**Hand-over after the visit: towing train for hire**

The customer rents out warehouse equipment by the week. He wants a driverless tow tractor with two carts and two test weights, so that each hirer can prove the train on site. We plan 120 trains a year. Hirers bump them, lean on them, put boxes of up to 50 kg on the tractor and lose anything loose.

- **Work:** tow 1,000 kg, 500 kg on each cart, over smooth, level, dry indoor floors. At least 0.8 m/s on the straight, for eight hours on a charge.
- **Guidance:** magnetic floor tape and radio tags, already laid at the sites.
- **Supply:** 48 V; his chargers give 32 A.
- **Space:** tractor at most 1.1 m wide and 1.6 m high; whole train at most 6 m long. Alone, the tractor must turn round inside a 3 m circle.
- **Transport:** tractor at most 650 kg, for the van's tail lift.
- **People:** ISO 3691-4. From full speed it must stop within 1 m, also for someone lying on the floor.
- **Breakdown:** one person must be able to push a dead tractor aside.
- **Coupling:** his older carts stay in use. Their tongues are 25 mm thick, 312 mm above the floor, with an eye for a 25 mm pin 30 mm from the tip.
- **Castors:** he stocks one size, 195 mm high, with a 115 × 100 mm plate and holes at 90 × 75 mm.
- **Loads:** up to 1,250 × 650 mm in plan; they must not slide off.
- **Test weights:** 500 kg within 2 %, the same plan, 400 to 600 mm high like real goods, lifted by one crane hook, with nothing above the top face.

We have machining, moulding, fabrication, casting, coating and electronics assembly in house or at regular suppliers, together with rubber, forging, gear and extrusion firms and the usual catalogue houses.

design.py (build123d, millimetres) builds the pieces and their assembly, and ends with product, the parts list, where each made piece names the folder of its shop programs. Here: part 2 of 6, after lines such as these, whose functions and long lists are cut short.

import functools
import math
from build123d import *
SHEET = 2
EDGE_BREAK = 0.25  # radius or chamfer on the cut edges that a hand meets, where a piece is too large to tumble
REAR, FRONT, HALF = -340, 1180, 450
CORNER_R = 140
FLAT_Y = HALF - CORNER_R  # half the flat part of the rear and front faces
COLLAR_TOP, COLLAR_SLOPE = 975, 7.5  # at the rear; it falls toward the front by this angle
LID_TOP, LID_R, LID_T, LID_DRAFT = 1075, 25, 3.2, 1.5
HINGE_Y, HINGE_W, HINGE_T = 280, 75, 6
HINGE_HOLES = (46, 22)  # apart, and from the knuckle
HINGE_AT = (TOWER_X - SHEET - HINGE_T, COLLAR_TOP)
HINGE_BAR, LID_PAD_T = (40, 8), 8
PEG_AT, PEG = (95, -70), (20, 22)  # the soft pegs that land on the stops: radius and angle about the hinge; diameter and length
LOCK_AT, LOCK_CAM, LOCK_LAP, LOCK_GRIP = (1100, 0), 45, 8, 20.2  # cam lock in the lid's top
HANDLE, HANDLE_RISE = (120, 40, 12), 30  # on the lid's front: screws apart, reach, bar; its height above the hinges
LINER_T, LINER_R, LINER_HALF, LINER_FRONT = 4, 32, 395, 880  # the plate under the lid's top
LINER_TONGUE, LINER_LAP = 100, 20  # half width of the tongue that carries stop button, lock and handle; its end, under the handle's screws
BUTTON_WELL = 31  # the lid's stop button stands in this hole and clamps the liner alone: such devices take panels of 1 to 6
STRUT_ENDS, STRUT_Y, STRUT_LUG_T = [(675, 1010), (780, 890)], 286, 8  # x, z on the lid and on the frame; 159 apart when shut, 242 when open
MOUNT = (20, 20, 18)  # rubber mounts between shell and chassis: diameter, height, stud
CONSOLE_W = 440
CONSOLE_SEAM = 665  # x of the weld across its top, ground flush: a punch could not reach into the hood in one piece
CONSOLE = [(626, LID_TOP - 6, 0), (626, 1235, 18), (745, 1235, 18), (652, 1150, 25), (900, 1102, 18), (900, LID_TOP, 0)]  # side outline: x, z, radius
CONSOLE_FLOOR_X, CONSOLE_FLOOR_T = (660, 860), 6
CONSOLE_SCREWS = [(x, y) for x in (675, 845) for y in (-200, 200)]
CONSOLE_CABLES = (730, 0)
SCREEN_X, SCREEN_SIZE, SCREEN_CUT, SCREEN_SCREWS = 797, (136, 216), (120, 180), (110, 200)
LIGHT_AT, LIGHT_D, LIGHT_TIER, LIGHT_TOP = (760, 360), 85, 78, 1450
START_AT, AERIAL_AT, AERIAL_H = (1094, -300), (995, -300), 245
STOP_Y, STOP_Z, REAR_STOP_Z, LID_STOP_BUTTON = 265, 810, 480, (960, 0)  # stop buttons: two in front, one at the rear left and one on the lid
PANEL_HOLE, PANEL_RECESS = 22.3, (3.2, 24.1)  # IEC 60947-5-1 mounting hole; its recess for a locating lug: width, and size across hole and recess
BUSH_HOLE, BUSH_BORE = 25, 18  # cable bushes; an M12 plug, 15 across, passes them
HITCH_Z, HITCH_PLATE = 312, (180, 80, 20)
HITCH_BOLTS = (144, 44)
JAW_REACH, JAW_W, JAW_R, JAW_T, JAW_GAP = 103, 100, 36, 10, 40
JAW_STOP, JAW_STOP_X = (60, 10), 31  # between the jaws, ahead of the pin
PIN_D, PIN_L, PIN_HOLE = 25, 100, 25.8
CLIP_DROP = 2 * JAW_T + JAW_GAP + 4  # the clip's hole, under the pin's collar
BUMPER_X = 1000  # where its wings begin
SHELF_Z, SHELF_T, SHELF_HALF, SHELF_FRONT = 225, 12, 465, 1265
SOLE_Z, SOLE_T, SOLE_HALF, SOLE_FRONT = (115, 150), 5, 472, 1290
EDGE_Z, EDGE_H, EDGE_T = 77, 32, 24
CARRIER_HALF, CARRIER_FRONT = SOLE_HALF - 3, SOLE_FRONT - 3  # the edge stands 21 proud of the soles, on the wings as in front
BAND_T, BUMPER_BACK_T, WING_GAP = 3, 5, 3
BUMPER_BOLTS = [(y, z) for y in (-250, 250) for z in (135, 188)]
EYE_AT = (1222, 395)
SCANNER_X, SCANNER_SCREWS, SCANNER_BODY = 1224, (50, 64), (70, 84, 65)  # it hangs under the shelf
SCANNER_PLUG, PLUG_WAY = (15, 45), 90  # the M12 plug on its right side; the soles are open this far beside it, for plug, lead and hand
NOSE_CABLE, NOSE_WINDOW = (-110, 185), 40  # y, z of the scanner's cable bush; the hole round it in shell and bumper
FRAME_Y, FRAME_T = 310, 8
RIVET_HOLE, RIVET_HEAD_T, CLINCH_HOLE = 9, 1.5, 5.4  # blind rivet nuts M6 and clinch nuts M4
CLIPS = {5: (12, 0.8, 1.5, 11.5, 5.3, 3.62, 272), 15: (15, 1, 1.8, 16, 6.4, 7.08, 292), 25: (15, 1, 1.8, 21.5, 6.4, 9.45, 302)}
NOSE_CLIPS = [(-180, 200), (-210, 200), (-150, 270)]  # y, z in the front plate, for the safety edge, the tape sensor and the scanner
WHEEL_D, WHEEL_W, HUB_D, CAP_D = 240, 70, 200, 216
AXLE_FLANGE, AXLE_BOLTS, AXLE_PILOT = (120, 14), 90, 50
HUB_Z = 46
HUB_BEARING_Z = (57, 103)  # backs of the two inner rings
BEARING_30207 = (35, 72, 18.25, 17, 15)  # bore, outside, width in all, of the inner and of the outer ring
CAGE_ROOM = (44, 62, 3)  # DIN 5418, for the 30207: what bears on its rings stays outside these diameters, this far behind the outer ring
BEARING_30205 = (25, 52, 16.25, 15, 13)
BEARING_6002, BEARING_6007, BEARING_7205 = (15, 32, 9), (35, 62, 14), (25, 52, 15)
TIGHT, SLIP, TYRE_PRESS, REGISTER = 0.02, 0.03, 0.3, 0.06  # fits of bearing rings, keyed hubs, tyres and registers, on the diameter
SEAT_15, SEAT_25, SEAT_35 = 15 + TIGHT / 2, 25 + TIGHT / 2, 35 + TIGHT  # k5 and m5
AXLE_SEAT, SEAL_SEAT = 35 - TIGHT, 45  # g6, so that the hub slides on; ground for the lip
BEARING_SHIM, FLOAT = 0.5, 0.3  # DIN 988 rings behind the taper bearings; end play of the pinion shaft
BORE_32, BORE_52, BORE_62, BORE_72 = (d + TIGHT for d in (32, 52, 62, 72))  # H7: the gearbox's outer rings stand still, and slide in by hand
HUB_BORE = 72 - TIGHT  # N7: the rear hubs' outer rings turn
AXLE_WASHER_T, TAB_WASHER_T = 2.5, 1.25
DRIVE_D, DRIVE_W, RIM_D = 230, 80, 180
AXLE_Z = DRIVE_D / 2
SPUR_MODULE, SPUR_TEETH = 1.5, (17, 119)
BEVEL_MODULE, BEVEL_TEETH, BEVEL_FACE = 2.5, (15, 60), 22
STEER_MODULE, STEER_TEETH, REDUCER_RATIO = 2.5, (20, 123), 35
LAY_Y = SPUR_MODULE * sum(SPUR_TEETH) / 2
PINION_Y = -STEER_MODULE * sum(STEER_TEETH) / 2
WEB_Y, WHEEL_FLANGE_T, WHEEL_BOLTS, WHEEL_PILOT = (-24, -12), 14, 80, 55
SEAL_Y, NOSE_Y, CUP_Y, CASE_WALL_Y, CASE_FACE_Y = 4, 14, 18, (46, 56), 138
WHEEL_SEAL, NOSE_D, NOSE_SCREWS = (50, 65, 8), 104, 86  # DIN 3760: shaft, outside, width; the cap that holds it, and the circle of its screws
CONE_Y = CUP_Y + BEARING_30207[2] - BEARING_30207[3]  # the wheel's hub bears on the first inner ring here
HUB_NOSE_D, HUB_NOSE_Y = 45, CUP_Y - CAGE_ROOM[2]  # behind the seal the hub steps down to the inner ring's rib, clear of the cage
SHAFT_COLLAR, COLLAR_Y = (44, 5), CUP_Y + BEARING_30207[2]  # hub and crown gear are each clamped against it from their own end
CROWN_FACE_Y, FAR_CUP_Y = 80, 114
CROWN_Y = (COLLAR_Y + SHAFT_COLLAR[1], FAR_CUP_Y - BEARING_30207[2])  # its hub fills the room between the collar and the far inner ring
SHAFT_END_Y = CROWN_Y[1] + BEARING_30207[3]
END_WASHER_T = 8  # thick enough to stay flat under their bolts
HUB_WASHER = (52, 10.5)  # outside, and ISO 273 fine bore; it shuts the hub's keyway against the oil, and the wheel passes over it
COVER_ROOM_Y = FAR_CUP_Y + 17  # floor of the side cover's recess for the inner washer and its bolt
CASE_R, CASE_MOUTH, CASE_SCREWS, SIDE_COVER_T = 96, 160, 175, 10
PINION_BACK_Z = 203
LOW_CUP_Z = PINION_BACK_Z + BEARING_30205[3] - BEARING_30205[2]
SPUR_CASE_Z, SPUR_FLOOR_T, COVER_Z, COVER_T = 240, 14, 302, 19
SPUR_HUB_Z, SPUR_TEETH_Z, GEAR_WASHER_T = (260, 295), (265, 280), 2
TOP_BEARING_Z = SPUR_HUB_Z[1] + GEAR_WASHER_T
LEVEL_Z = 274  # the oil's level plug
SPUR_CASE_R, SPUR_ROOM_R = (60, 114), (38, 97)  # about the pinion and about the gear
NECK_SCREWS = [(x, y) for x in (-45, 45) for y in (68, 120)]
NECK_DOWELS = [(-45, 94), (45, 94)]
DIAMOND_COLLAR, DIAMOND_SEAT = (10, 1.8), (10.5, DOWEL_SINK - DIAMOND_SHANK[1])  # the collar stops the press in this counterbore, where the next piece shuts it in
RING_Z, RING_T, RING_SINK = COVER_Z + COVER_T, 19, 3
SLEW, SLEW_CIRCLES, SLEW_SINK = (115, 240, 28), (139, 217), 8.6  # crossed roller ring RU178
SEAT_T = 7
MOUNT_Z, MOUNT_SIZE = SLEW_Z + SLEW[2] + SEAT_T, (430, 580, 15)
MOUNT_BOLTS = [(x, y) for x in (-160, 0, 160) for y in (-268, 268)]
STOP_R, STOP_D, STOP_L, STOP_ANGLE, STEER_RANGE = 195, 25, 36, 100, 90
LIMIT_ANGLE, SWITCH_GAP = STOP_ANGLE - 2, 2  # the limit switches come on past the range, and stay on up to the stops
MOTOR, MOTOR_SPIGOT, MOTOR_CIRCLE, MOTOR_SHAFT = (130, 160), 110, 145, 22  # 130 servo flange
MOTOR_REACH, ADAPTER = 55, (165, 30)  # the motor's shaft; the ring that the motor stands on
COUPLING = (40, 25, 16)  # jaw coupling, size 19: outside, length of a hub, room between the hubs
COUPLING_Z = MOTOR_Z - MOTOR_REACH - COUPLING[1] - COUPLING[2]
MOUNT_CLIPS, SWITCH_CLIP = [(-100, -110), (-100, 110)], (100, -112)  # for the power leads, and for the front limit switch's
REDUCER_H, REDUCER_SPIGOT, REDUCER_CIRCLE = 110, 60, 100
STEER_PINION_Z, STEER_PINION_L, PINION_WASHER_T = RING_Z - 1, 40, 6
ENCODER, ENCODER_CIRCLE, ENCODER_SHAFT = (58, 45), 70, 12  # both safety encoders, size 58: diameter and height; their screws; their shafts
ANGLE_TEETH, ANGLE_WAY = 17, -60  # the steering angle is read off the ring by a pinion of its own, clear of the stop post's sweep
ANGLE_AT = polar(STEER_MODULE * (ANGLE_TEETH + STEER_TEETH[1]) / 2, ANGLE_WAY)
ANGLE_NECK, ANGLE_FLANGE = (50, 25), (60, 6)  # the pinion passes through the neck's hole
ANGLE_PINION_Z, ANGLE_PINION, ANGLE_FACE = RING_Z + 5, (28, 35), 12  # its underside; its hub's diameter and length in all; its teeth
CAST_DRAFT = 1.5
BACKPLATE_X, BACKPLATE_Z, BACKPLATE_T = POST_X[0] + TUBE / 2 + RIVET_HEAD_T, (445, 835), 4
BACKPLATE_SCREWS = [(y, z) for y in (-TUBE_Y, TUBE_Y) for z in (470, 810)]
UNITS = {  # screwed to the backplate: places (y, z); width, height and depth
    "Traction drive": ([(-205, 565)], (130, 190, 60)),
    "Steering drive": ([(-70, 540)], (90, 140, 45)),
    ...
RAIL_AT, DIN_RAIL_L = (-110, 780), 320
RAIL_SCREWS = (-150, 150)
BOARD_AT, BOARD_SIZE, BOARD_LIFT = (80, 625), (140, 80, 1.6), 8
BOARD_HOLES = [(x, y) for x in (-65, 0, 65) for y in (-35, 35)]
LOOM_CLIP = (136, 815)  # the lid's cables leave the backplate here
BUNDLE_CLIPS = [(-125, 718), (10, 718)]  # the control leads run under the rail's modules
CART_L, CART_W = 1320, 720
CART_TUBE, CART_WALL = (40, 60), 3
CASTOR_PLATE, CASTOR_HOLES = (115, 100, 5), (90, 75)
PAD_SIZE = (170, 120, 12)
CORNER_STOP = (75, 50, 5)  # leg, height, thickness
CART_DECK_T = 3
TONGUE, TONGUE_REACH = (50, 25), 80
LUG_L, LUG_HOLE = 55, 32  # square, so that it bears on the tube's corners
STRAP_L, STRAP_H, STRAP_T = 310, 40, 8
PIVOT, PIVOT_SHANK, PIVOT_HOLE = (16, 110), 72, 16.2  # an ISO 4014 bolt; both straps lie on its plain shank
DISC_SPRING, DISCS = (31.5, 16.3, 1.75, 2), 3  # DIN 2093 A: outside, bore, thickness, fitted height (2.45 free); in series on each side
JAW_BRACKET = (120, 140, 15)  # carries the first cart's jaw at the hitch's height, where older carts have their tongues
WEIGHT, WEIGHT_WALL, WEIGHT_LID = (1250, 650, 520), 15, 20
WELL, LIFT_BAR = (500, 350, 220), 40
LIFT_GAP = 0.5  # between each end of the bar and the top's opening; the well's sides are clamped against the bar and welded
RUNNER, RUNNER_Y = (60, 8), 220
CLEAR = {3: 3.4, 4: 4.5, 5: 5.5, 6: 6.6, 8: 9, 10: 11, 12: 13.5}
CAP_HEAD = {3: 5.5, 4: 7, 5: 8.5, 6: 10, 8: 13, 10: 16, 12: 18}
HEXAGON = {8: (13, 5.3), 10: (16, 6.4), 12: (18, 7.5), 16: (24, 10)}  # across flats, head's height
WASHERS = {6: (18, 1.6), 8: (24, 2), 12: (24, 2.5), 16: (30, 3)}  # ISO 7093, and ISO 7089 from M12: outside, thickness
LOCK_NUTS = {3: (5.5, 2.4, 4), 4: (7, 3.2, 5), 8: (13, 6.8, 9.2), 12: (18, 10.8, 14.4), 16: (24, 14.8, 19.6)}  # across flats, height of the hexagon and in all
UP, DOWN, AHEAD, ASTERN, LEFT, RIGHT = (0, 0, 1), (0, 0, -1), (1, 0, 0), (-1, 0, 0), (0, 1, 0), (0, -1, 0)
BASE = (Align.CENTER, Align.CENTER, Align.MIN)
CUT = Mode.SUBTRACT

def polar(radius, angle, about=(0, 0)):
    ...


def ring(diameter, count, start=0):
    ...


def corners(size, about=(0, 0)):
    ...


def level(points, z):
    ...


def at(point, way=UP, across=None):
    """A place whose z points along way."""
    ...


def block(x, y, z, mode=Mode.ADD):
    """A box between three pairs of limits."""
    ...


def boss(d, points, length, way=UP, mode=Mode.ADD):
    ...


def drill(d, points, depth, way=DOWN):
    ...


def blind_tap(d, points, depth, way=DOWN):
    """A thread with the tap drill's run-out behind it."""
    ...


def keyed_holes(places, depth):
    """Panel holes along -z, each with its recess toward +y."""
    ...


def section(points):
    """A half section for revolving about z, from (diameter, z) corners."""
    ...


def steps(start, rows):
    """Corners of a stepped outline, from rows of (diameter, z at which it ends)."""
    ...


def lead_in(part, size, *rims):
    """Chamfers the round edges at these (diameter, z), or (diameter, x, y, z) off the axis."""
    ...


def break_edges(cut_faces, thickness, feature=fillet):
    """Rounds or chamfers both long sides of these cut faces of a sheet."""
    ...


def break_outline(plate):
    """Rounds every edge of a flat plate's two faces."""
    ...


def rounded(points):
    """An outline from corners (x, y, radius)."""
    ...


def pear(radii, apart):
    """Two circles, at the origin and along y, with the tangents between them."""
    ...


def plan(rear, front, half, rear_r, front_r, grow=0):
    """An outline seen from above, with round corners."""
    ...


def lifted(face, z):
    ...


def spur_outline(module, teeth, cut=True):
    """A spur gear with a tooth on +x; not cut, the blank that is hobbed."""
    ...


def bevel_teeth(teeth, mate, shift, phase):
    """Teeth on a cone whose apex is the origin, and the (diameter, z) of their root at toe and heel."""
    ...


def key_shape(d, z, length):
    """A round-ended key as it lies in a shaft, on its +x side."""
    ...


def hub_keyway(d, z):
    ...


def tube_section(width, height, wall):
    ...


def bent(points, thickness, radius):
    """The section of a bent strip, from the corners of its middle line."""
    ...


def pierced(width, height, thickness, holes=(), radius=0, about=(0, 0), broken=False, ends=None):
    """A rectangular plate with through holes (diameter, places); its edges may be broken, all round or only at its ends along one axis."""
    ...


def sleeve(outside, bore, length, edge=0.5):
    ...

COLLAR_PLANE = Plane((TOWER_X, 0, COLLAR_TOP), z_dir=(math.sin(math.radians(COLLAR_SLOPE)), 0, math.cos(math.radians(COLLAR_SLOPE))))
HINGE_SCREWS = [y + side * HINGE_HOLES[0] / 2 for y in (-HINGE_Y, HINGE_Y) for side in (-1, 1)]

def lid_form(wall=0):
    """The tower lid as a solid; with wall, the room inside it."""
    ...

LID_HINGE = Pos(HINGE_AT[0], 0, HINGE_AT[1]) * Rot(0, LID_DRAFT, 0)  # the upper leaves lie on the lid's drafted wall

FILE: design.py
LID_FRONT = Pos(FRONT + SHEET, 0, COLLAR_TOP) * Rot(0, -LID_DRAFT, 0) * at((0, 0, HANDLE_RISE), AHEAD)
HANDLE_HOLES = [(-HANDLE[0] / 2, 0), (HANDLE[0] / 2, 0)]
LID_HOLES = [(PANEL_HOLE, [LIGHT_AT, START_AT]), (BUTTON_WELL, [LID_STOP_BUTTON]), (BUSH_HOLE, [CONSOLE_CABLES]), (19.5, [LOCK_AT]), (12.5, [AERIAL_AT]), (CLEAR[6], CONSOLE_SCREWS)]


def make_tower_lid():
    with BuildPart() as lid:
        add(lid_form())
        add(lid_form(LID_T), mode=CUT)
        split(bisect_by=COLLAR_PLANE.offset(0.3))
        for d, points in LID_HOLES:
            drill(d, level(points, LID_TOP), LID_T)
        drill(CLEAR[6], [(HINGE_AT[0], y, COLLAR_TOP + HINGE_HOLES[1]) for y in HINGE_SCREWS], 20, AHEAD)
        drill(CLEAR[6], [(LID_FRONT * Pos(*hole)).position for hole in HANDLE_HOLES], 2 * LID_T, -Plane(LID_FRONT).z_dir)
    return lid.part


LINER_Z, PAD_X = LID_TOP - LID_T - LINER_T, HINGE_T + LID_T + LINER_T


def make_lid_liner():
    """Leads the loads of console, light, stop button, lock and handle to the hinges, past the plastic"""
    foot, top = (LID_HINGE * Pos(PAD_X - LINER_T / 2, 0, 6)).position, LINER_Z + LINER_T / 2
    toe, lean = (LID_FRONT * Pos(0, -LINER_LAP, -LID_T - LINER_T / 2)).position, math.tan(math.radians(LID_DRAFT))
    with BuildPart() as liner:
        extrude(Plane.XZ * bent([(foot.X, foot.Z), (foot.X + (top - foot.Z) * lean, top), (LINER_FRONT, top)], LINER_T, LINER_R), LINER_HALF, both=True)
        extrude(Plane.XZ * bent([(LINER_FRONT, top), (toe.X - (top - toe.Z) * lean, top), (toe.X, toe.Z)], LINER_T, LINER_R), LINER_TONGUE, both=True)
        with BuildSketch(Plane.XY.offset(LINER_Z)):  # round corners at the tongue's root
            with Locations((LINER_FRONT + LINER_R / 2, 0)):
                Rectangle(LINER_R, 2 * (LINER_TONGUE + LINER_R))
            with Locations(*[(LINER_FRONT + LINER_R, side * (LINER_TONGUE + LINER_R)) for side in (-1, 1)]):
                Circle(LINER_R, mode=CUT)
        extrude(amount=LINER_T)
        with BuildSketch(Plane.XY.offset(LINER_Z)):
            with Locations(LOCK_AT):  # two flats keep the lock's barrel from turning
                Circle(19.2 / 2)
                Rectangle(16.2, 20, mode=Mode.INTERSECT)
            add(plan(705, LINER_FRONT - 50, 160, 20, 20))
            with Locations((LINER_FRONT, -LINER_HALF)):
                RectangleRounded(360, 330, 30)
        extrude(amount=LINER_T, mode=CUT)
        drill(PANEL_HOLE, [(*LIGHT_AT, LINER_Z)], LINER_T, UP)
        keyed_holes([(*LID_STOP_BUTTON, LINER_Z + LINER_T)], LINER_T)
        drill(CLEAR[6], [(LID_FRONT * Pos(*hole, -1)).position for hole in HANDLE_HOLES], 2 * LINER_T, -Plane(LID_FRONT).z_dir)
        drill(CLEAR[6], level(CONSOLE_SCREWS, LINER_Z), LINER_T, UP)
        drill(CLEAR[6], [(LID_HINGE * Pos(HINGE_T, y, HINGE_HOLES[1])).position for y in HINGE_SCREWS], 20, Plane(LID_HINGE).x_dir)
    return liner.part


PEG_PLACE = polar(*PEG_AT, HINGE_AT)


def make_strut_arm():
    """Stands on a lid pad, and carries a gas spring's ball stud and a stop peg"""
    (x, _, y), (peg_x, _, peg_y) = ((LID_HINGE.inverse() * Pos(x, 0, z)).position for x, z in (STRUT_ENDS[0], PEG_PLACE))
    root = PAD_X + LID_PAD_T
    with BuildPart() as arm:
        extrude(rounded([(root, peg_y - 12, 10), (peg_x + 10, peg_y - 12, 10), (x + 15, y + 12, 10), (root, y + 12, 5)]), STRUT_LUG_T)
        drill(6, [(x, y, STRUT_LUG_T)], STRUT_LUG_T)
        drill(8, [(peg_x, peg_y, STRUT_LUG_T)], STRUT_LUG_T)
    return arm.part


DESK_SLOPE = math.degrees(math.atan2(CONSOLE[3][1] - CONSOLE[4][1], CONSOLE[4][0] - CONSOLE[3][0]))


def on_desk(x, y):
    """A place on the console's sloping face."""
    return Pos(x, y, CONSOLE[3][1] - (x - CONSOLE[3][0]) * math.tan(math.radians(DESK_SLOPE))) * Rot(0, DESK_SLOPE, 0)


def make_console_cheek():
    with BuildPart() as cheek:
        extrude(rounded([*CONSOLE, (CONSOLE[0][0] + 8, LID_TOP, 0), (CONSOLE[0][0] + SHEET, CONSOLE[0][1], 0)]), SHEET)
    return cheek.part


def console_strip(keep):
    """The sheet between the cheeks, ahead of its seam or behind it."""
    (rear, low, _), (front, foot, _) = CONSOLE[0], CONSOLE[-1]
    outline = rounded([(rear, low - 20, 0), *CONSOLE[1:-1], (front, low - 20, 0)])
    with BuildPart() as strip:
        extrude(Plane.XZ * (outline - Face(outline.outer_wire().offset_2d(-SHEET))), CONSOLE_W / 2 - SHEET, both=True)
        block((rear, front), (-HALF, HALF), (0, low), CUT)
        block((rear + 20, front), (-HALF, HALF), (0, foot), CUT)
        split(bisect_by=Plane.YZ.offset(CONSOLE_SEAM), keep=keep)
    return strip.part


def make_console_back():
    return console_strip(Keep.BOTTOM)


def make_console():
    with BuildPart() as console:
        add(console_strip(Keep.TOP))
        with Locations(on_desk(SCREEN_X, 0)):
            Box(*SCREEN_CUT, 3 * SHEET, mode=CUT)
            with Locations(*corners(SCREEN_SCREWS)):
                Cylinder(CLINCH_HOLE / 2, 3 * SHEET, mode=CUT)
    return console.part


def make_console_floor():
    rear, front = CONSOLE_FLOOR_X
    with BuildPart() as floor:
        block(CONSOLE_FLOOR_X, (SHEET - CONSOLE_W / 2, CONSOLE_W / 2 - SHEET), (0, CONSOLE_FLOOR_T))
        extrude(plan(rear + 25, front - 15, 180, 15, 15), CONSOLE_FLOOR_T, mode=CUT)
        drill(6, level(CONSOLE_SCREWS, CONSOLE_FLOOR_T), CONSOLE_FLOOR_T)
    return floor.part


# ================================================================ hitch and bumper
def make_hitch_plate():
    return pierced(*HITCH_PLATE, [(CLEAR[12], corners(HITCH_BOLTS))], 8)


def make_jaw_stop():
    """Stops the tongue of a cart that is rolled in, with its eye under the pin"""
    with BuildPart() as stop:
        Box(JAW_GAP, JAW_STOP[1], JAW_STOP[0])
    return stop.part


def make_jaw():
    """The pin's hole is the origin; the root lies along +x."""
    with BuildPart() as jaw:
        extrude(Rot(0, 0, -90) * pear((JAW_R, JAW_W / 2), JAW_REACH), JAW_T)
        split(bisect_by=Plane.YZ.offset(JAW_REACH), keep=Keep.BOTTOM)
        drill(PIN_HOLE, [(0, 0, JAW_T)], JAW_T)
    return jaw.part


def make_hitch_pin():
    with BuildPart() as pin:
        revolve(section([(0, -PIN_L), (PIN_D - 8, -PIN_L), (PIN_D, 10 - PIN_L), (PIN_D, 0), *steps(0, [(56, 12), (24, 56)]), (0, 56)]), Axis.Z)
        lead_in(pin, 2, (56, 12), (24, 56))
        drill(4.2, [(PIN_D, 0, -CLIP_DROP)], 2 * PIN_D, ASTERN)
    return pin.part


def bumper_plate(half, front, thickness):
    """A plate that wraps round the nose."""
    with BuildPart() as plate:
        extrude(plan(BUMPER_X, front, half, 0, CORNER_R), thickness)
        extrude(plan(BUMPER_X - 10, FRONT + BUMPER_BACK_T, HALF + WING_GAP, 0, CORNER_R), thickness, mode=CUT)
    return plate.part


def bumper_wrap(half, front, thickness, height):
    with BuildPart() as wrap:
        extrude(plan(BUMPER_X, front, half, 0, CORNER_R), height)
        extrude(plan(BUMPER_X - 50, front, half, 0, CORNER_R, -thickness), height, mode=CUT)
    return wrap.part


def make_bumper_shelf(broken=True):
    with BuildPart() as shelf:
        add(bumper_plate(SHELF_HALF, SHELF_FRONT, SHELF_T))
        if broken:
            break_outline(shelf)
        drill(12, [(EYE_AT[0], side * EYE_AT[1], SHELF_T) for side in (-1, 1)], SHELF_T)
        drill(CLEAR[5], level(corners(SCANNER_SCREWS, (SCANNER_X, 0)), SHELF_T), SHELF_T)
    return shelf.part


def make_bumper_sole(broken=True):
    with BuildPart() as sole:
        add(bumper_plate(SOLE_HALF, SOLE_FRONT, SOLE_T))
        notch = plan(FRONT, SCANNER_X + SCANNER_BODY[0] / 2 + 2, (SCANNER_BODY[1] + PLUG_WAY) / 2 + 3, 0, 5)  # the scanner passes with its plug on
        extrude(Pos(0, -PLUG_WAY / 2) * notch, SOLE_T, mode=CUT)
        if broken:
            break_outline(sole)
    return sole.part


BAND_Z = SOLE_Z[1] + SOLE_T


def make_bumper_band(broken=True):
    with BuildPart() as band:
        add(bumper_wrap(SHELF_HALF, SHELF_FRONT, BAND_T, SHELF_Z - SHELF_T - BAND_Z))
        drill(26, [(SHELF_FRONT, y, z - BAND_Z) for y, z in BUMPER_BOLTS if z > BAND_Z], BAND_T, ASTERN)  # for the socket wrench
        if broken:
            fillet(band.edges(Select.LAST).filter_by(GeomType.CIRCLE), EDGE_BREAK)
            break_edges([*band.faces().filter_by(Axis.Z), *band.faces().group_by(Axis.X)[0]], BAND_T)
    return band.part


EDGE_CABLE_Y, EDGE_CABLE_Z = NOSE_CLIPS[0][0] - CLIPS[5][3], EDGE_Z + 12
CARRIER_Z = EDGE_Z - 2


def make_edge_carrier(broken=True):
    with BuildPart() as carrier:
        add(bumper_wrap(CARRIER_HALF, CARRIER_FRONT, BAND_T, SOLE_Z[0] - CARRIER_Z))
        if broken:  # its foot and both ends; its top is welded
            break_edges([carrier.faces().sort_by(Axis.Z)[0], *carrier.faces().group_by(Axis.X)[0]], BAND_T)
        drill(10, [(SOLE_FRONT, EDGE_CABLE_Y, EDGE_CABLE_Z - CARRIER_Z)], 10, ASTERN)
    return carrier.part


def make_bumper_back(broken=True):
    return pierced(2 * FLAT_Y - 20, SHELF_Z - SOLE_Z[0], BUMPER_BACK_T, [(CLEAR[10], BUMPER_BOLTS), (NOSE_WINDOW, [NOSE_CABLE])], about=(0, (SHELF_Z + SOLE_Z[0]) / 2), broken=broken)


def make_safety_edge():
    side, front = CARRIER_HALF, CARRIER_FRONT
    with BuildPart() as edge:
        with BuildLine() as path:
            FilletPolyline((BUMPER_X, -side), (front, -side), (front, side), (BUMPER_X, side), radius=CORNER_R)
        sweep(Plane.YZ.offset(BUMPER_X) * rounded([(-side, 0, 0), (-side, EDGE_H, 0), (-side - EDGE_T, EDGE_H, 12), (-side - EDGE_T, 0, 12)]), path.wire())
        boss(9, [(front, EDGE_CABLE_Y, EDGE_CABLE_Z - EDGE_Z)], 10, ASTERN)  # moulded cable sleeve
    return edge.part


# ================================================================ carts
def cart_tube(length, mitred):
    """Along z, about its middle; the outer face is +x."""
    width = CART_TUBE[0]
    with BuildPart() as tube:
        extrude(tube_section(*CART_TUBE, CART_WALL), length / 2, both=True)
        for end in (-1, 1) if mitred else ():
            split(bisect_by=Plane((0, 0, end * (length - width) / 2), z_dir=(1, 0, -end)))
    return tube.part


def make_cart_side():
    return cart_tube(CART_L, True)


def make_cart_end():
    return cart_tube(CART_W, True)


def make_cart_bearer():
    return cart_tube(CART_W - 2 * CART_TUBE[0], False)


def make_castor_pad():
    return pierced(*PAD_SIZE, [(10, corners(CASTOR_HOLES))], 5)


def make_corner_stop():
    leg, height, thickness = CORNER_STOP
    with BuildPart() as stop:
        extrude(bent([(-leg, -thickness / 2), (-thickness / 2, -thickness / 2), (-thickness / 2, -leg)], thickness, thickness), height)
    return stop.part


def make_cart_deck(broken=True):
    """A tray between the corner stops, which close its rim"""
    x, y = (size / 2 - 10 - CART_DECK_T / 2 for size in (CART_L, CART_W))
    with BuildPart() as deck:
        for plane, half, length in ((Plane.XZ, x, y), (Plane.YZ, y, x)):
            extrude(plane * bent([(-half, CORNER_STOP[1]), (-half, CART_DECK_T / 2), (half, CART_DECK_T / 2), (half, CORNER_STOP[1])], CART_DECK_T, CART_DECK_T), length - 4 * CART_DECK_T, both=True)
        if broken:
            break_edges(deck.faces().group_by(Axis.Z)[-1], CART_DECK_T)
    return deck.part


def make_jaw_bracket():
    return pierced(*JAW_BRACKET, radius=8)


def make_draw_lug():
    with BuildPart() as lug:
        Box(TONGUE[0], TONGUE[0], LUG_L, align=BASE)
        drill(PIVOT_HOLE, [(TONGUE[0] / 2, 0, LUG_HOLE)], TONGUE[0], ASTERN)
    return lug.part


def make_drawbar_strap(broken=True):
    with BuildPart() as strap:
        with BuildSketch(), Locations((STRAP_L / 2, 0)):
            SlotCenterToCenter(STRAP_L, STRAP_H)
        extrude(amount=STRAP_T)
        if broken:
            break_outline(strap)
        drill(PIVOT_HOLE, [(0, 0, STRAP_T), (STRAP_L, 0, STRAP_T)], STRAP_T)
    return strap.part


def make_tongue():
    width, thickness = TONGUE
    with BuildPart() as tongue:
        block((-TONGUE_REACH - 22, 0), (-width / 2, width / 2), (0, thickness))
        Cylinder(width / 2 + 5, thickness, align=BASE)
        drill(PIN_HOLE, [(0, 0, thickness)], thickness)
        drill(PIVOT_HOLE, [(-TONGUE_REACH, width / 2, thickness / 2)], width, RIGHT)
    return tongue.part


# ================================================================ test weights: 500 kg of plate
WEIGHT_IN = (WEIGHT[0] - 2 * WEIGHT_WALL, WEIGHT[1] - 2 * WEIGHT_WALL)


def make_weight_side(broken=True):
    """Its outer face is +z."""
    with BuildPart() as side:
        Box(WEIGHT[0], WEIGHT[2], WEIGHT_WALL, align=BASE)
        if broken:
            fillet(side.edges().group_by(Axis.Z)[-1], EDGE_BREAK)
    return side.part


def make_weight_end(broken=True):
    """Its outer face is +z."""
    with BuildPart() as end:
        Box(WEIGHT_IN[1], WEIGHT[2], WEIGHT_WALL, align=BASE)
        if broken:
            fillet(end.edges().group_by(Axis.Z)[-1].filter_by(Axis.X), EDGE_BREAK)
    return end.part


def make_weight_floor():
    return pierced(*WEIGHT_IN, WEIGHT_LID, [(20, [(0, 0)])])


def make_weight_top(broken=True):
    with BuildPart() as top:
        Box(*WEIGHT_IN, WEIGHT_LID, align=BASE)
        Box(WELL[0], WELL[1] + 2 * LIFT_GAP, WEIGHT_LID, align=BASE, mode=CUT)
        if broken:
            fillet(top.faces().sort_by(Axis.Z)[-1].inner_wires()[0].edges(), EDGE_BREAK)
    return top.part


def make_well_side(broken=True):
    return pierced(WELL[0] + 2 * WEIGHT_WALL, WELL[2], WEIGHT_WALL, broken=broken, ends=Axis.Y)


def make_well_end(broken=True):
    return pierced(WELL[1], WELL[2], WEIGHT_WALL, broken=broken, ends=Axis.Y)


def make_lifting_bar():
    with BuildPart() as bar:
        Cylinder(LIFT_BAR / 2, WELL[1])
    return bar.part


def make_runner():
    with BuildPart() as runner:
        Box(*RUNNER, WEIGHT[0])
    return runner.part


# ================================================================ rear wheels
HUB_SHOULDER = (HUB_BEARING_Z[0] + BEARING_30207[2], HUB_BEARING_Z[1] - BEARING_30207[2])
HUB_END = HUB_Z + WHEEL_W
AXLE_THREAD = (30, 1.5, HUB_BEARING_Z[1] + 2, HUB_BEARING_Z[1] + 13.5)  # diameter, pitch, from, to
TAB_Z, TAB_SLOT = HUB_BEARING_Z[1] + AXLE_WASHER_T, (5, 12.5)  # the slot for the MB6 washer's tab: width, and its floor from the axis


def make_stub_axle():
    d, _, start, end = AXLE_THREAD
    with BuildPart() as axle:
        rows = [(AXLE_PILOT, 0), AXLE_FLANGE, (60, HUB_Z - 4), (SEAL_SEAT, HUB_BEARING_Z[0]), (AXLE_SEAT, start - 3), (d - 2.4, start), (d, end)]
        revolve(section([(0, 1 - FRAME_T), *steps(1 - FRAME_T, rows), (0, end)]), Axis.Z)
        lead_in(axle, 1, (AXLE_PILOT, 1 - FRAME_T), (SEAL_SEAT, HUB_BEARING_Z[0]), (AXLE_SEAT, start - 3), (d, end), AXLE_FLANGE)
        drill(CLEAR[12], level(ring(AXLE_BOLTS, 4, 45), AXLE_FLANGE[1]), AXLE_FLANGE[1])
        with BuildSketch(Plane((TAB_SLOT[1], 0, end), UP, AHEAD)):
            SlotCenterToCenter(2 * (end - TAB_Z), TAB_SLOT[0])
        extrude(amount=d / 2, mode=CUT)
    return axle.part


def make_rear_hub():
    seat, rim = HUB_BORE, HUB_D + TYRE_PRESS
    with BuildPart() as hub:
        bore = steps(HUB_Z, [(seat, HUB_SHOULDER[0]), (63, HUB_SHOULDER[1]), (seat, HUB_END)])
        revolve(section([*bore, (rim, HUB_END), (rim, HUB_Z)]), Axis.Z)
        lead_in(hub, 1, *[(d, z) for d in (seat, rim) for z in (HUB_Z, HUB_END)])
        drill(44, level(ring(136, 7), HUB_END), WHEEL_W)
    return hub.part


def make_hub_spacer():
    """Sets the hub's bearings: it is faced to suit, and the nut clamps both inner rings on it."""
    return sleeve(44, 35.1, HUB_BEARING_Z[1] - HUB_BEARING_Z[0] - 2 * BEARING_30207[3])


def make_hub_cap():
    spigot = HUB_BORE + 0.1
    with BuildPart() as cap:
        outside = [(spigot, -8), (spigot, 0), (CAP_D, 0), (CAP_D, 4), (CAP_D - 12, 7), (150, 7), (60, 10), (0, 10)]
        revolve(section([*outside, (0, 3), (62, 3), (62, -8)]), Axis.Z)
        lead_in(cap, 1, (spigot, -8))
    return cap.part


TYRE_STRETCH = TYRE_PRESS - 0.1  # the tyres' steel bands are drawn as pressed on, wider by this


def tyre(outside, bore, width):
    with BuildPart() as band:
        Cylinder(outside / 2, width, align=BASE)
        fillet(band.edges().filter_by(GeomType.CIRCLE), 7)
        Cylinder(bore / 2, width, align=BASE, mode=CUT)
    return band.part


# ================================================================ drive unit
# Pieces on the wheel's axle have z along it, from the tyre's middle, and x up.
def make_drive_rim():
    half, seat = DRIVE_W / 2, RIM_D + TYRE_PRESS
    with BuildPart() as rim:
        revolve(section([*steps(-half, [(RIM_D - 20, WEB_Y[0]), (WHEEL_PILOT, WEB_Y[1]), (RIM_D - 20, half)]), (seat, half), (seat, -half)]), Axis.Z)
        lead_in(rim, 1, (seat, half), (seat, -half), (WHEEL_PILOT, WEB_Y[1]))
        drill(CLEAR[12], level(ring(WHEEL_BOLTS, 5), WEB_Y[1]), WEB_Y[1] - WEB_Y[0])
    return rim.part


CROWN_KEY = (35, sum(CROWN_Y) / 2, 50)  # shaft, middle, length
HUB_KEY = (35, (WEB_Y[0] + CONE_Y) / 2, 36)
SHAFT_Y = (WEB_Y[0] + 0.5, SHAFT_END_Y - 0.5)  # both ends stop short of their washers
LAY_KEY = (25, sum(SPUR_HUB_Z) / 2, 32)


def make_wheel_shaft():
    """It goes in and out through the case's nose, with its first bearing and both keys."""
    start, end = SHAFT_Y
    with BuildPart() as shaft:
        revolve(section([(0, start), *steps(start, [(SEAT_35, COLLAR_Y), (SHAFT_COLLAR[0], CROWN_Y[0]), (SEAT_35, end)]), (0, end)]), Axis.Z)
        lead_in(shaft, 1, (SEAT_35, start), (SEAT_35, end))
        add([key_shape(*CROWN_KEY), key_shape(*HUB_KEY)], mode=CUT)
        blind_tap(10, [(0, 0, end)], 24)
        blind_tap(10, [(0, 0, start)], 24, UP)
    return shaft.part


def make_wheel_hub():
    """The seal runs on it. One bolt frees it, and the wheel's threads take a puller."""
    flange, pilot, bore = WEB_Y[1] + WHEEL_FLANGE_T, WHEEL_PILOT - REGISTER, SEAT_35 + SLIP
    with BuildPart() as hub:
        revolve(section([(bore, WEB_Y[0]), *steps(WEB_Y[0], [(pilot, WEB_Y[1]), (110, flange), (WHEEL_SEAL[0], HUB_NOSE_Y), (HUB_NOSE_D, CONE_Y)]), (bore, CONE_Y)]), Axis.Z)
        lead_in(hub, 1, (pilot, WEB_Y[0]), (WHEEL_SEAL[0], HUB_NOSE_Y))
        lead_in(hub, (HUB_NOSE_D - CAGE_ROOM[0]) / 2, (HUB_NOSE_D, CONE_Y))
        lead_in(hub, 0.5, (bore, WEB_Y[0]), (bore, CONE_Y))
        hub_keyway(35, (WEB_Y[0], CONE_Y))
        drill(12, level(ring(WHEEL_BOLTS, 5), flange), WHEEL_FLANGE_T)
    return hub.part


NOSE_HOLES, NOSE_SINK = ring(NOSE_SCREWS, 6, 30), 6.5


def make_seal_cap():
    """Takes the wheel seal from outside; its spigot backs the shim that sets the crown gear's backlash."""
    (_, seat, width), spigot, end = WHEEL_SEAL, BORE_72 - REGISTER, CUP_Y - BEARING_SHIM
    with BuildPart() as cap:
        revolve(section([*steps(SEAL_Y, [(NOSE_D, NOSE_Y), (spigot, end)]), *steps(end, [(CAGE_ROOM[1], SEAL_Y + width), (seat, SEAL_Y)])]), Axis.Z)
        lead_in(cap, 0.5, (spigot, end), (seat, SEAL_Y), (NOSE_D, SEAL_Y))
        drill(CLEAR[6], level(NOSE_HOLES, SEAL_Y), NOSE_Y - SEAL_Y, UP)
        drill(11, level(NOSE_HOLES, SEAL_Y), NOSE_SINK, UP)
    return cap.part


def make_end_washer():
    return sleeve(44, CLEAR[10], END_WASHER_T)


def make_hub_washer():
    return sleeve(*HUB_WASHER, END_WASHER_T)


def make_crown_gear():
    """Its apex is the origin."""
    teeth, root = bevel_teeth(BEVEL_TEETH[1], BEVEL_TEETH[0], -0.3, 0.5)
    back, end, face = (y - LAY_Y for y in (*CROWN_Y, CROWN_FACE_Y))
    with BuildPart() as gear:
        revolve(section([(35 + SLIP, end), (50, end), (50, face), (root[0][0] - 4, face), *root, (root[1][0] - 4, face - 10), (58, face - 10), (58, back + 6), (50, back), (35 + SLIP, back)]), Axis.Z)
        lead_in(gear, 0.5, (35 + SLIP, back), (35 + SLIP, end))
        add(teeth)
        hub_keyway(35, (back, end))
    return gear.part


LAY_END_Z = TOP_BEARING_Z + BEARING_7205[2]


def make_bevel_pinion():
    """Its apex is the origin; the shaft runs toward -z."""
    teeth, root = bevel_teeth(*BEVEL_TEETH, 0.3, 0)
    back, groove = AXLE_Z - PINION_BACK_Z, AXLE_Z - LAY_END_Z
    with BuildPart() as pinion:
        shank = steps(back, [(SEAT_25, groove), (23.9, groove - 1.3), (25, groove - 4)])
        revolve(section([(0, root[0][1]), *root, (32, back), *shank, (0, groove - 4)]), Axis.Z)
        add(teeth)
        add(key_shape(25, AXLE_Z - LAY_KEY[1], LAY_KEY[2]), mode=CUT)
    return pinion.part


NECK_X = SPUR_CASE_Z - AXLE_Z
DRAIN_AT, NOSE_STOCK = (-60, 0), 5

@functools.cache
def bevel_case_casting(stock=0):
    """As it leaves the sand; stock lies on the cover's face, and 5 on the nose and on the neck."""
    (wall, floor), nose = CASE_WALL_Y, NOSE_Y - NOSE_STOCK
    with BuildPart() as case:
        with BuildSketch(Plane.XY.offset(CASE_FACE_Y)) as outline:
            with BuildLine():
                top = NECK_X + 5
                ThreePointArc(polar(CASE_R, 70), (-CASE_R, 0), polar(CASE_R, -70))
                Polyline(polar(CASE_R, -70), (top, -67), (top, 67), polar(CASE_R, 70))
            make_face()
            fillet(outline.vertices().group_by(Axis.X)[-1], 8)
        face = outline.sketch.face()
        extrude(amount=wall - CASE_FACE_Y, taper=CAST_DRAFT)
        with Locations((0, 0, nose)):
            Cone(NOSE_D / 2, NOSE_D / 2 + 2, wall - nose, align=BASE)
        fillet([e for z in (nose, wall) for e in case.edges().filter_by_position(Axis.Z, z - 0.01, z + 0.01)], 4)
        if stock:
            extrude(face, stock, UP)
        mouth = CASE_MOUTH / 2 - 1.5
        with Locations((0, 0, floor)):
            Cone(mouth - 1.5, mouth, CASE_FACE_Y + stock - floor, align=BASE, mode=CUT)
        fillet(case.edges().filter_by_position(Axis.Z, floor - 0.01, floor + 0.01), 6)
    return case.part


def make_bevel_case():
    with BuildPart() as case:
        add(bevel_case_casting())
        split(bisect_by=Plane.YZ.offset(NECK_X), keep=Keep.BOTTOM)
        split(bisect_by=Plane.XY.offset(NOSE_Y))
        for d, y in ((CASE_MOUTH, CASE_FACE_Y - 14), (BORE_72, NOSE_Y)):
            drill(d, [(0, 0, CASE_FACE_Y)], CASE_FACE_Y - y)
        blind_tap(6, level(NOSE_HOLES, NOSE_Y), 15, UP)
        blind_tap(6, level(ring(CASE_SCREWS, 8, 22.5), CASE_FACE_Y), 14)
        drill(BORE_52, [(NECK_X, 0, LAY_Y)], SPUR_CASE_Z - LOW_CUP_Z + BEARING_SHIM, ASTERN)
        drill(46, [(NECK_X, 0, LAY_Y)], NECK_X - 60, ASTERN)
        blind_tap(10, [(NECK_X, x, y) for x, y in NECK_SCREWS], 22, ASTERN)
        drill(8, [(NECK_X, x, y) for x, y in NECK_DOWELS], 10, ASTERN)
        drill(DIAMOND_SEAT[0], [(NECK_X, *NECK_DOWELS[1])], DIAMOND_SEAT[1], ASTERN)
        lead_in(case, 1, (CASE_MOUTH, CASE_FACE_Y), (BORE_72, CASE_WALL_Y[1]), (BORE_72, NOSE_Y), (BORE_52, NECK_X, 0, LAY_Y))
    return case.part


O_RING = (155, 3, CASE_FACE_Y - 6)  # bore, cord, middle


def make_side_cover():
    outer, spigot, inner = CASE_FACE_Y + SIDE_COVER_T, CASE_MOUTH - 0.1, FAR_CUP_Y - BEARING_30207[4] + 1
    with BuildPart() as cover:
        outside = steps(inner, [(90, CASE_FACE_Y - 12), (spigot, O_RING[2] - 2), (O_RING[0] + 0.2, O_RING[2] + 2), (spigot, CASE_FACE_Y), (2 * CASE_R - 2, outer)])
        bore = steps(COVER_ROOM_Y, [(CAGE_ROOM[1], FAR_CUP_Y + BEARING_SHIM), (BORE_72, inner)])
        revolve(section([*outside, (0, outer), (0, COVER_ROOM_Y), *bore]), Axis.Z)
        lead_in(cover, 1, (spigot, CASE_FACE_Y - 12), (BORE_72, inner), (2 * CASE_R - 2, outer))
        drill(CLEAR[6], level(ring(CASE_SCREWS, 8, 22.5), outer), SIDE_COVER_T)
        drill(6, level(ring(CASE_SCREWS, 2), outer), SIDE_COVER_T)  # jacking threads
        drill(12, [(*DRAIN_AT, outer)], SIDE_COVER_T + 12)
    return cover.part


# Pieces on the upright axes stand on their own z = 0.
SPUR_CASE_H = COVER_Z - SPUR_CASE_Z
RIM_R = [(outer + inner) / 2 for outer, inner in zip(SPUR_CASE_R, SPUR_ROOM_R)]
RIM_LEAN = -math.degrees(math.asin((RIM_R[1] - RIM_R[0]) / LAY_Y))
RIM_SMALL, RIM_LARGE = polar(RIM_R[0], RIM_LEAN), polar(RIM_R[1], RIM_LEAN, (0, LAY_Y))
RIM_MIDDLE = tuple((a + b) / 2 for a, b in zip(RIM_SMALL, RIM_LARGE))
COVER_SCREWS = [(side * x, y) for x, y in (RIM_SMALL, RIM_MIDDLE, *(polar(RIM_R[1], a, (0, LAY_Y)) for a in (-10, 30, 70))) for side in (-1, 1)]
COVER_DOWELS = [(0, -RIM_R[0]), polar(RIM_R[1], 50, (0, LAY_Y))]
RING_SCREWS = [p for p in ring(SLEW_CIRCLES[1], 12) if math.dist(p, (0, LAY_Y)) > 20]  # one hole lies over the gear's bearing
RING_DOWELS = ring(SLEW_CIRCLES[1], 2, 15)
COVER_JACKS = [polar(RIM_R[1], a, (0, LAY_Y)) for a in (10, 170)]  # threads for the screws that lift the cover off its dowels
BREATHER_AT, LEVEL_AT = (-50, 163), (0, LAY_Y + SPUR_CASE_R[1], LEVEL_Z - SPUR_CASE_Z)
SPOT_DEPTH = 2


@functools.cache
def spur_case_casting(stock=0):
    """As it leaves the sand; stock lies on its rim and under its floor."""
    height, flare = SPUR_CASE_H + stock, stock * math.tan(math.radians(CAST_DRAFT))
    with BuildPart() as case:
        extrude(lifted(pear([r + flare for r in SPUR_CASE_R], LAY_Y), height), -height - stock, taper=CAST_DRAFT)
        extrude(lifted(pear([r + flare for r in SPUR_ROOM_R], LAY_Y), height), SPUR_FLOOR_T - height, taper=CAST_DRAFT, mode=CUT)
        fillet(case.edges().filter_by_position(Axis.Z, SPUR_FLOOR_T - 0.01, SPUR_FLOOR_T + 0.01), 6)
    return case.part


def make_spur_case():
    with BuildPart() as case:
        add(spur_case_casting())
        drill(46, [(0, LAY_Y, SPUR_FLOOR_T)], SPUR_FLOOR_T)
        drill(BORE_32, [(0, 0, SPUR_FLOOR_T)], BEARING_6002[2])
        drill(25, [(0, 0, SPUR_FLOOR_T)], BEARING_6002[2] + 1)
        drill(CLEAR[10], level(NECK_SCREWS, SPUR_FLOOR_T), SPUR_FLOOR_T)
        drill(20, level(NECK_SCREWS, SPUR_FLOOR_T), SPOT_DEPTH)
        drill(8, level(NECK_DOWELS, SPUR_FLOOR_T), SPUR_FLOOR_T)
        blind_tap(8, level(COVER_SCREWS, SPUR_CASE_H), 18)
        drill(8, level(COVER_DOWELS, SPUR_CASE_H), 10)
        drill(DIAMOND_SEAT[0], [(*COVER_DOWELS[1], SPUR_CASE_H)], DIAMOND_SEAT[1])
        drill(10, [LEVEL_AT], SPUR_CASE_R[1] - SPUR_ROOM_R[1] + 3, RIGHT)
        lead_in(case, 1, (BORE_32, SPUR_FLOOR_T))
    return case.part


def cover_plan():
    return pear((SLEW[1] / 2 + 2, SPUR_CASE_R[1]), LAY_Y)


def make_case_cover():
    seat = LAY_END_Z + BEARING_SHIM - COVER_Z
    with BuildPart() as cover:
        extrude(cover_plan(), COVER_T)
        drill(BORE_62, [(0, 0, 0)], BEARING_6007[2] + FLOAT, UP)
        drill(54, [(0, 0, 0)], COVER_T, UP)
        drill(BORE_52, [(0, LAY_Y, 0)], seat, UP)
        drill(45, [(0, LAY_Y, 0)], seat + 4.5, UP)
        drill(CLEAR[8], level(COVER_SCREWS, COVER_T), COVER_T)
        drill(15, level(COVER_SCREWS, COVER_T), SLEW_SINK)
        drill(8, level(RING_SCREWS + COVER_JACKS + COVER_DOWELS + RING_DOWELS, COVER_T), COVER_T)
        drill(DIAMOND_SEAT[0], [(*RING_DOWELS[1], COVER_T)], DIAMOND_SEAT[1])
        drill(12, level([(0, STOP_R), BREATHER_AT], COVER_T), COVER_T)
        lead_in(cover, 1, (BORE_62, 0), (BORE_52, 0, LAY_Y, 0))
    return cover.part


def make_lay_spacer():
    return sleeve(34, 25.1, SPUR_HUB_Z[0] - LOW_CUP_Z - BEARING_30205[2])


GEAR_TEETH_Z = tuple(z - SPUR_HUB_Z[0] for z in SPUR_TEETH_Z)
GEAR_L = SPUR_HUB_Z[1] - SPUR_HUB_Z[0]


def make_spur_gear(teeth=True):
    low, high = GEAR_TEETH_Z
    with BuildPart() as gear:
        extrude(lifted(spur_outline(SPUR_MODULE, SPUR_TEETH[1], teeth), low), high - low, UP)
        Cylinder(44 / 2, GEAR_L, align=BASE)
        drill(25 + SLIP, [(0, 0, GEAR_L)], GEAR_L)
        lead_in(gear, 0.5, (25 + SLIP, 0), (25 + SLIP, GEAR_L))
        drill(36, level(ring(106, 6, 30), high), high - low)
        hub_keyway(25, (0, GEAR_L))
    return gear.part


INPUT_Z = SPUR_CASE_Z + SPUR_FLOOR_T - BEARING_6002[2]
INPUT_TEETH_Z = (SPUR_TEETH_Z[0] - 0.5 - INPUT_Z, SPUR_TEETH_Z[1] + 0.5 - INPUT_Z)
INPUT_L = COUPLING_Z + COUPLING[1] - INPUT_Z
INPUT_KEY = (MOTOR_SHAFT, INPUT_L - COUPLING[1] / 2, 20)


def make_pinion_shaft(teeth=True):
    """The first pinion, cut on a shaft whose upper end takes a hub of the coupling."""
    (low, high), collar = INPUT_TEETH_Z, COVER_Z - INPUT_Z
    seat = collar + BEARING_6007[2] + 1
    with BuildPart() as shaft:
        rows = [(SEAT_15, BEARING_6002[2]), (20, collar - 2), (40, collar), (SEAT_35, seat), (30, COUPLING_Z - INPUT_Z), (MOTOR_SHAFT, INPUT_L)]
        revolve(section([(0, 0), *steps(0, rows), (0, INPUT_L)]), Axis.Z)
        lead_in(shaft, 0.5, (SEAT_15, 0), (SEAT_35, seat), (MOTOR_SHAFT, INPUT_L))
        extrude(lifted(spur_outline(SPUR_MODULE, SPUR_TEETH[0], teeth), low), high - low, UP)
        add(key_shape(*INPUT_KEY), mode=CUT)
    return shaft.part


def make_motor_adapter():
    """Lifts the motor, so that the coupling has room inside the slewing ring."""
    (outside, height), spigot = ADAPTER, MOTOR_SPIGOT - REGISTER
    with BuildPart() as adapter:
        revolve(section([*steps(-6, [(spigot, 0), (outside, height)]), *steps(height, [(MOTOR_SPIGOT, height - 5), (90, -6)])]), Axis.Z)
        lead_in(adapter, 1, (spigot, -6), (MOTOR_SPIGOT, height), (outside, height))
        drill(CLEAR[8], level(ring(MOTOR_CIRCLE, 4, 45), height), height)
    return adapter.part


RING_BORE, RING_FIXTURE = 192, ring(276, 4, 45)  # four holes hold it while it is cut


def make_ring_gear(teeth=True):
    with BuildPart() as gear:
        extrude(spur_outline(STEER_MODULE, STEER_TEETH[1], teeth), RING_T, UP)
        drill(RING_BORE, [(0, 0, RING_T)], RING_T)
        drill(SLEW[1] + REGISTER, [(0, 0, RING_T)], RING_SINK)
        drill(CLEAR[8], level(RING_SCREWS + RING_FIXTURE, RING_T), RING_T)
        drill(8, level(RING_DOWELS, RING_T), RING_T)
        lead_in(gear, 0.5, (SLEW[1] + REGISTER, RING_T))
    return gear.part


STEER_FACE = RING_T + 2


def make_steering_pinion(teeth=True):
    with BuildPart() as pinion:
        extrude(spur_outline(STEER_MODULE, STEER_TEETH[0], teeth), STEER_FACE, UP)
        Cylinder(19, STEER_PINION_L, align=BASE)
        drill(20 + SLIP, [(0, 0, STEER_PINION_L)], STEER_PINION_L)
        lead_in(pinion, 0.5, (20 + SLIP, 0), (20 + SLIP, STEER_PINION_L))
        hub_keyway(20, (0, STEER_PINION_L))
    return pinion.part


ANGLE_SET_Z = ANGLE_PINION[1] - 11  # its set screw


def make_angle_pinion(teeth=True):
    hub, length = ANGLE_PINION
    with BuildPart() as pinion:
        extrude(spur_outline(STEER_MODULE, ANGLE_TEETH, teeth), ANGLE_FACE, UP)
        Cylinder(hub / 2, length, align=BASE)
        drill(ENCODER_SHAFT + SLIP, [(0, 0, length)], length)
        lead_in(pinion, 0.5, (ENCODER_SHAFT + SLIP, 0), (ENCODER_SHAFT + SLIP, length))
        hub_keyway(ENCODER_SHAFT, (0, length))
        drill(5, [(-hub / 2, 0, ANGLE_SET_Z)], hub / 2, AHEAD)
    return pinion.part


def make_ring_seat():
    """Centres the slewing ring under the motor, and holds the plate clear of its outer race."""
    low, high = SLEW[0] - REGISTER, MOTOR_SPIGOT - REGISTER
    with BuildPart() as seat:
        revolve(section([(90, -6), *steps(-6, [(low, 0), (164, SEAT_T), (high, SEAT_T + 6)]), (90, SEAT_T + 6)]), Axis.Z)
        lead_in(seat, 1, (low, -6), (high, SEAT_T + 6))
        drill(CLEAR[8], level(ring(SLEW_CIRCLES[0], 12), SEAT_T), SEAT_T)
    return seat.part


STOP_GAP = math.degrees(2 * math.asin(STOP_D / 2 / STOP_R))
STOP_PLACES = [polar(STOP_R, 90 + side * (STOP_ANGLE + STOP_GAP)) for side in (-1, 1)]
SWITCH_PLACES = [polar(STOP_R, 90 + angle) for angle in (0, -LIMIT_ANGLE, LIMIT_ANGLE)]  # zero and both limits
SWITCH_Z = RING_Z + STOP_L + HEXAGON[12][1] + SWITCH_GAP  # their faces, over the solid head of the turning post's bolt
OIL_WAY, MOUNT_R = 30, 30  # the plate covers the steering gears, but for a way to the breather
REDUCER_SCREWS = [(x, y + PINION_Y) for x, y in ring(REDUCER_CIRCLE, 4, 45)]
ANGLE_SCREWS = [(x + ANGLE_AT[0], y + ANGLE_AT[1]) for x, y in ring(ENCODER_CIRCLE, 4, 45)]


def make_mounting_plate():
    top = MOUNT_SIZE[2]
    with BuildPart() as plate:
        add(pierced(*MOUNT_SIZE, [(12, MOUNT_BOLTS + STOP_PLACES + SWITCH_PLACES), (8, ring(MOTOR_CIRCLE, 4, 45)), (6, REDUCER_SCREWS + MOUNT_CLIPS), (5, [SWITCH_CLIP, *ANGLE_SCREWS]), (OIL_WAY, [BREATHER_AT])], MOUNT_R))
        drill(MOTOR_SPIGOT, [(0, 0, top)], top)
        drill(REDUCER_SPIGOT, [(0, PINION_Y, top)], top)
        drill(ANGLE_NECK[0], [(*ANGLE_AT, top)], top)
        drill(CLEAR[8], level(ring(SLEW_CIRCLES[0], 12), top), top)
        drill(15, level(ring(SLEW_CIRCLES[0], 12), top), SLEW_SINK)
        lead_in(plate, 1, (MOTOR_SPIGOT, top), (REDUCER_SPIGOT, 0, PINION_Y, top), (ANGLE_NECK[0], *ANGLE_AT, top))
    return plate.part


def make_stop_post():
    return sleeve(STOP_D, 12.5, STOP_L)


# ================================================================ backplate and signal board
EAR = 12  # the units' mounting ears, above and below


def unit_holes(size, about=(0, 0)):
    return corners((size[0] - 16, size[1] + EAR), about)


def make_backplate():
    taps = [hole for places, size in UNITS.values() for place in places for hole in unit_holes(size, place)]
    taps += [(RAIL_AT[0] + y, RAIL_AT[1]) for y in RAIL_SCREWS]
    holes = [(7.5, BACKPLATE_SCREWS), (RIVET_HOLE, [LOOM_CLIP, *BUNDLE_CLIPS]), (4, taps), (4.2, [(BOARD_AT[0] + y, BOARD_AT[1] + z) for y, z in BOARD_HOLES])]
    return pierced(2 * FRAME_Y, BACKPLATE_Z[1] - BACKPLATE_Z[0], BACKPLATE_T, holes, 6, (0, sum(BACKPLATE_Z) / 2))


def make_signal_board():
    return pierced(*BOARD_SIZE, [(3.2, BOARD_HOLES)])


# ================================================================ bought parts
def hexagon(flats, height):
    with BuildPart() as part:
        with BuildSketch():
            RegularPolygon(flats / 2, 6, major_radius=False)
        extrude(amount=height)
    return part.part


@functools.cache
def screw(standard, d, length):
    """ISO4762 cap, ISO7380 button, ISO10642 countersunk or ISO4017 hexagon head."""
    with BuildPart() as part:
        revolve(section([(0, 0), (d, 0), (d, 0.4 - length), (d - 0.8, -length), (0, -length)]), Axis.Z)
        if standard == "ISO4017":
            add(hexagon(*HEXAGON[d]))
        else:
            head, top = {"ISO4762": (CAP_HEAD[d], d), "ISO7380": (1.9 * d if d < 6 else 1.75 * d, 0.55 * d), "ISO10642": (2.24 * d, 0)}[standard]
            outline = {"ISO4762": [(head, 0), (head, 0.9 * top), (head - 0.2 * d, top)], "ISO7380": [(head, 0), (head, 0.15 * top), (0.85 * head, 0.55 * top), (0.5 * head, top)], "ISO10642": [(0, -head / 2), (head, 0)]}[standard]
            revolve(section([(0, 0), *outline, (0, top)] if top else [(0, 0), *outline]), Axis.Z)
            add(Pos(0, 0, top - 0.45 * d) * hexagon((0.78 if standard == "ISO4762" else 0.62) * d, d), mode=CUT)
    return part.part


def washer(d):
    return sleeve(WASHERS[d][0], d + (0.4 if d < 12 else 1), WASHERS[d][1], 0)


def lock_nut(d):
    flats, height, whole = LOCK_NUTS[d]
    with BuildPart() as nut:
        add(hexagon(flats, height))
        Cylinder(0.46 * flats, whole, align=BASE)
        Cylinder(d / 2, 4 * d, mode=CUT)
    return nut.part


def make_disc_spring():
    outside, bore, thickness, height = DISC_SPRING
    with BuildPart() as disc:
        revolve(section([(outside, 0), (outside, thickness), (bore, height), (bore, height - thickness)]), Axis.Z)
    return disc.part


def make_set_screw():
    """ISO 4026, M5 x 8."""
    with BuildPart() as grub:
        add(rod(5, -8, 0.6))
        add(Pos(0, 0, -3) * hexagon(2.5, 3), mode=CUT)
    return grub.part


def make_shell_mount():
    d, height, stud = MOUNT
    with BuildPart() as mount:
        revolve(section([(0, -stud), *steps(-stud, [(6, 0), (d - 0.6, 2), (d, height - 2), (d - 0.6, height)]), (0, height)]), Axis.Z)
        drill(6, [(0, 0, height)], 6)
    return mount.part


def make_clinch_nut():
    with BuildPart() as nut:
        revolve(section([(4, -0.9), *steps(-0.9, [(CLINCH_HOLE, 0), (7.9, 2)]), (4, 2)]), Axis.Z)
    return nut.part
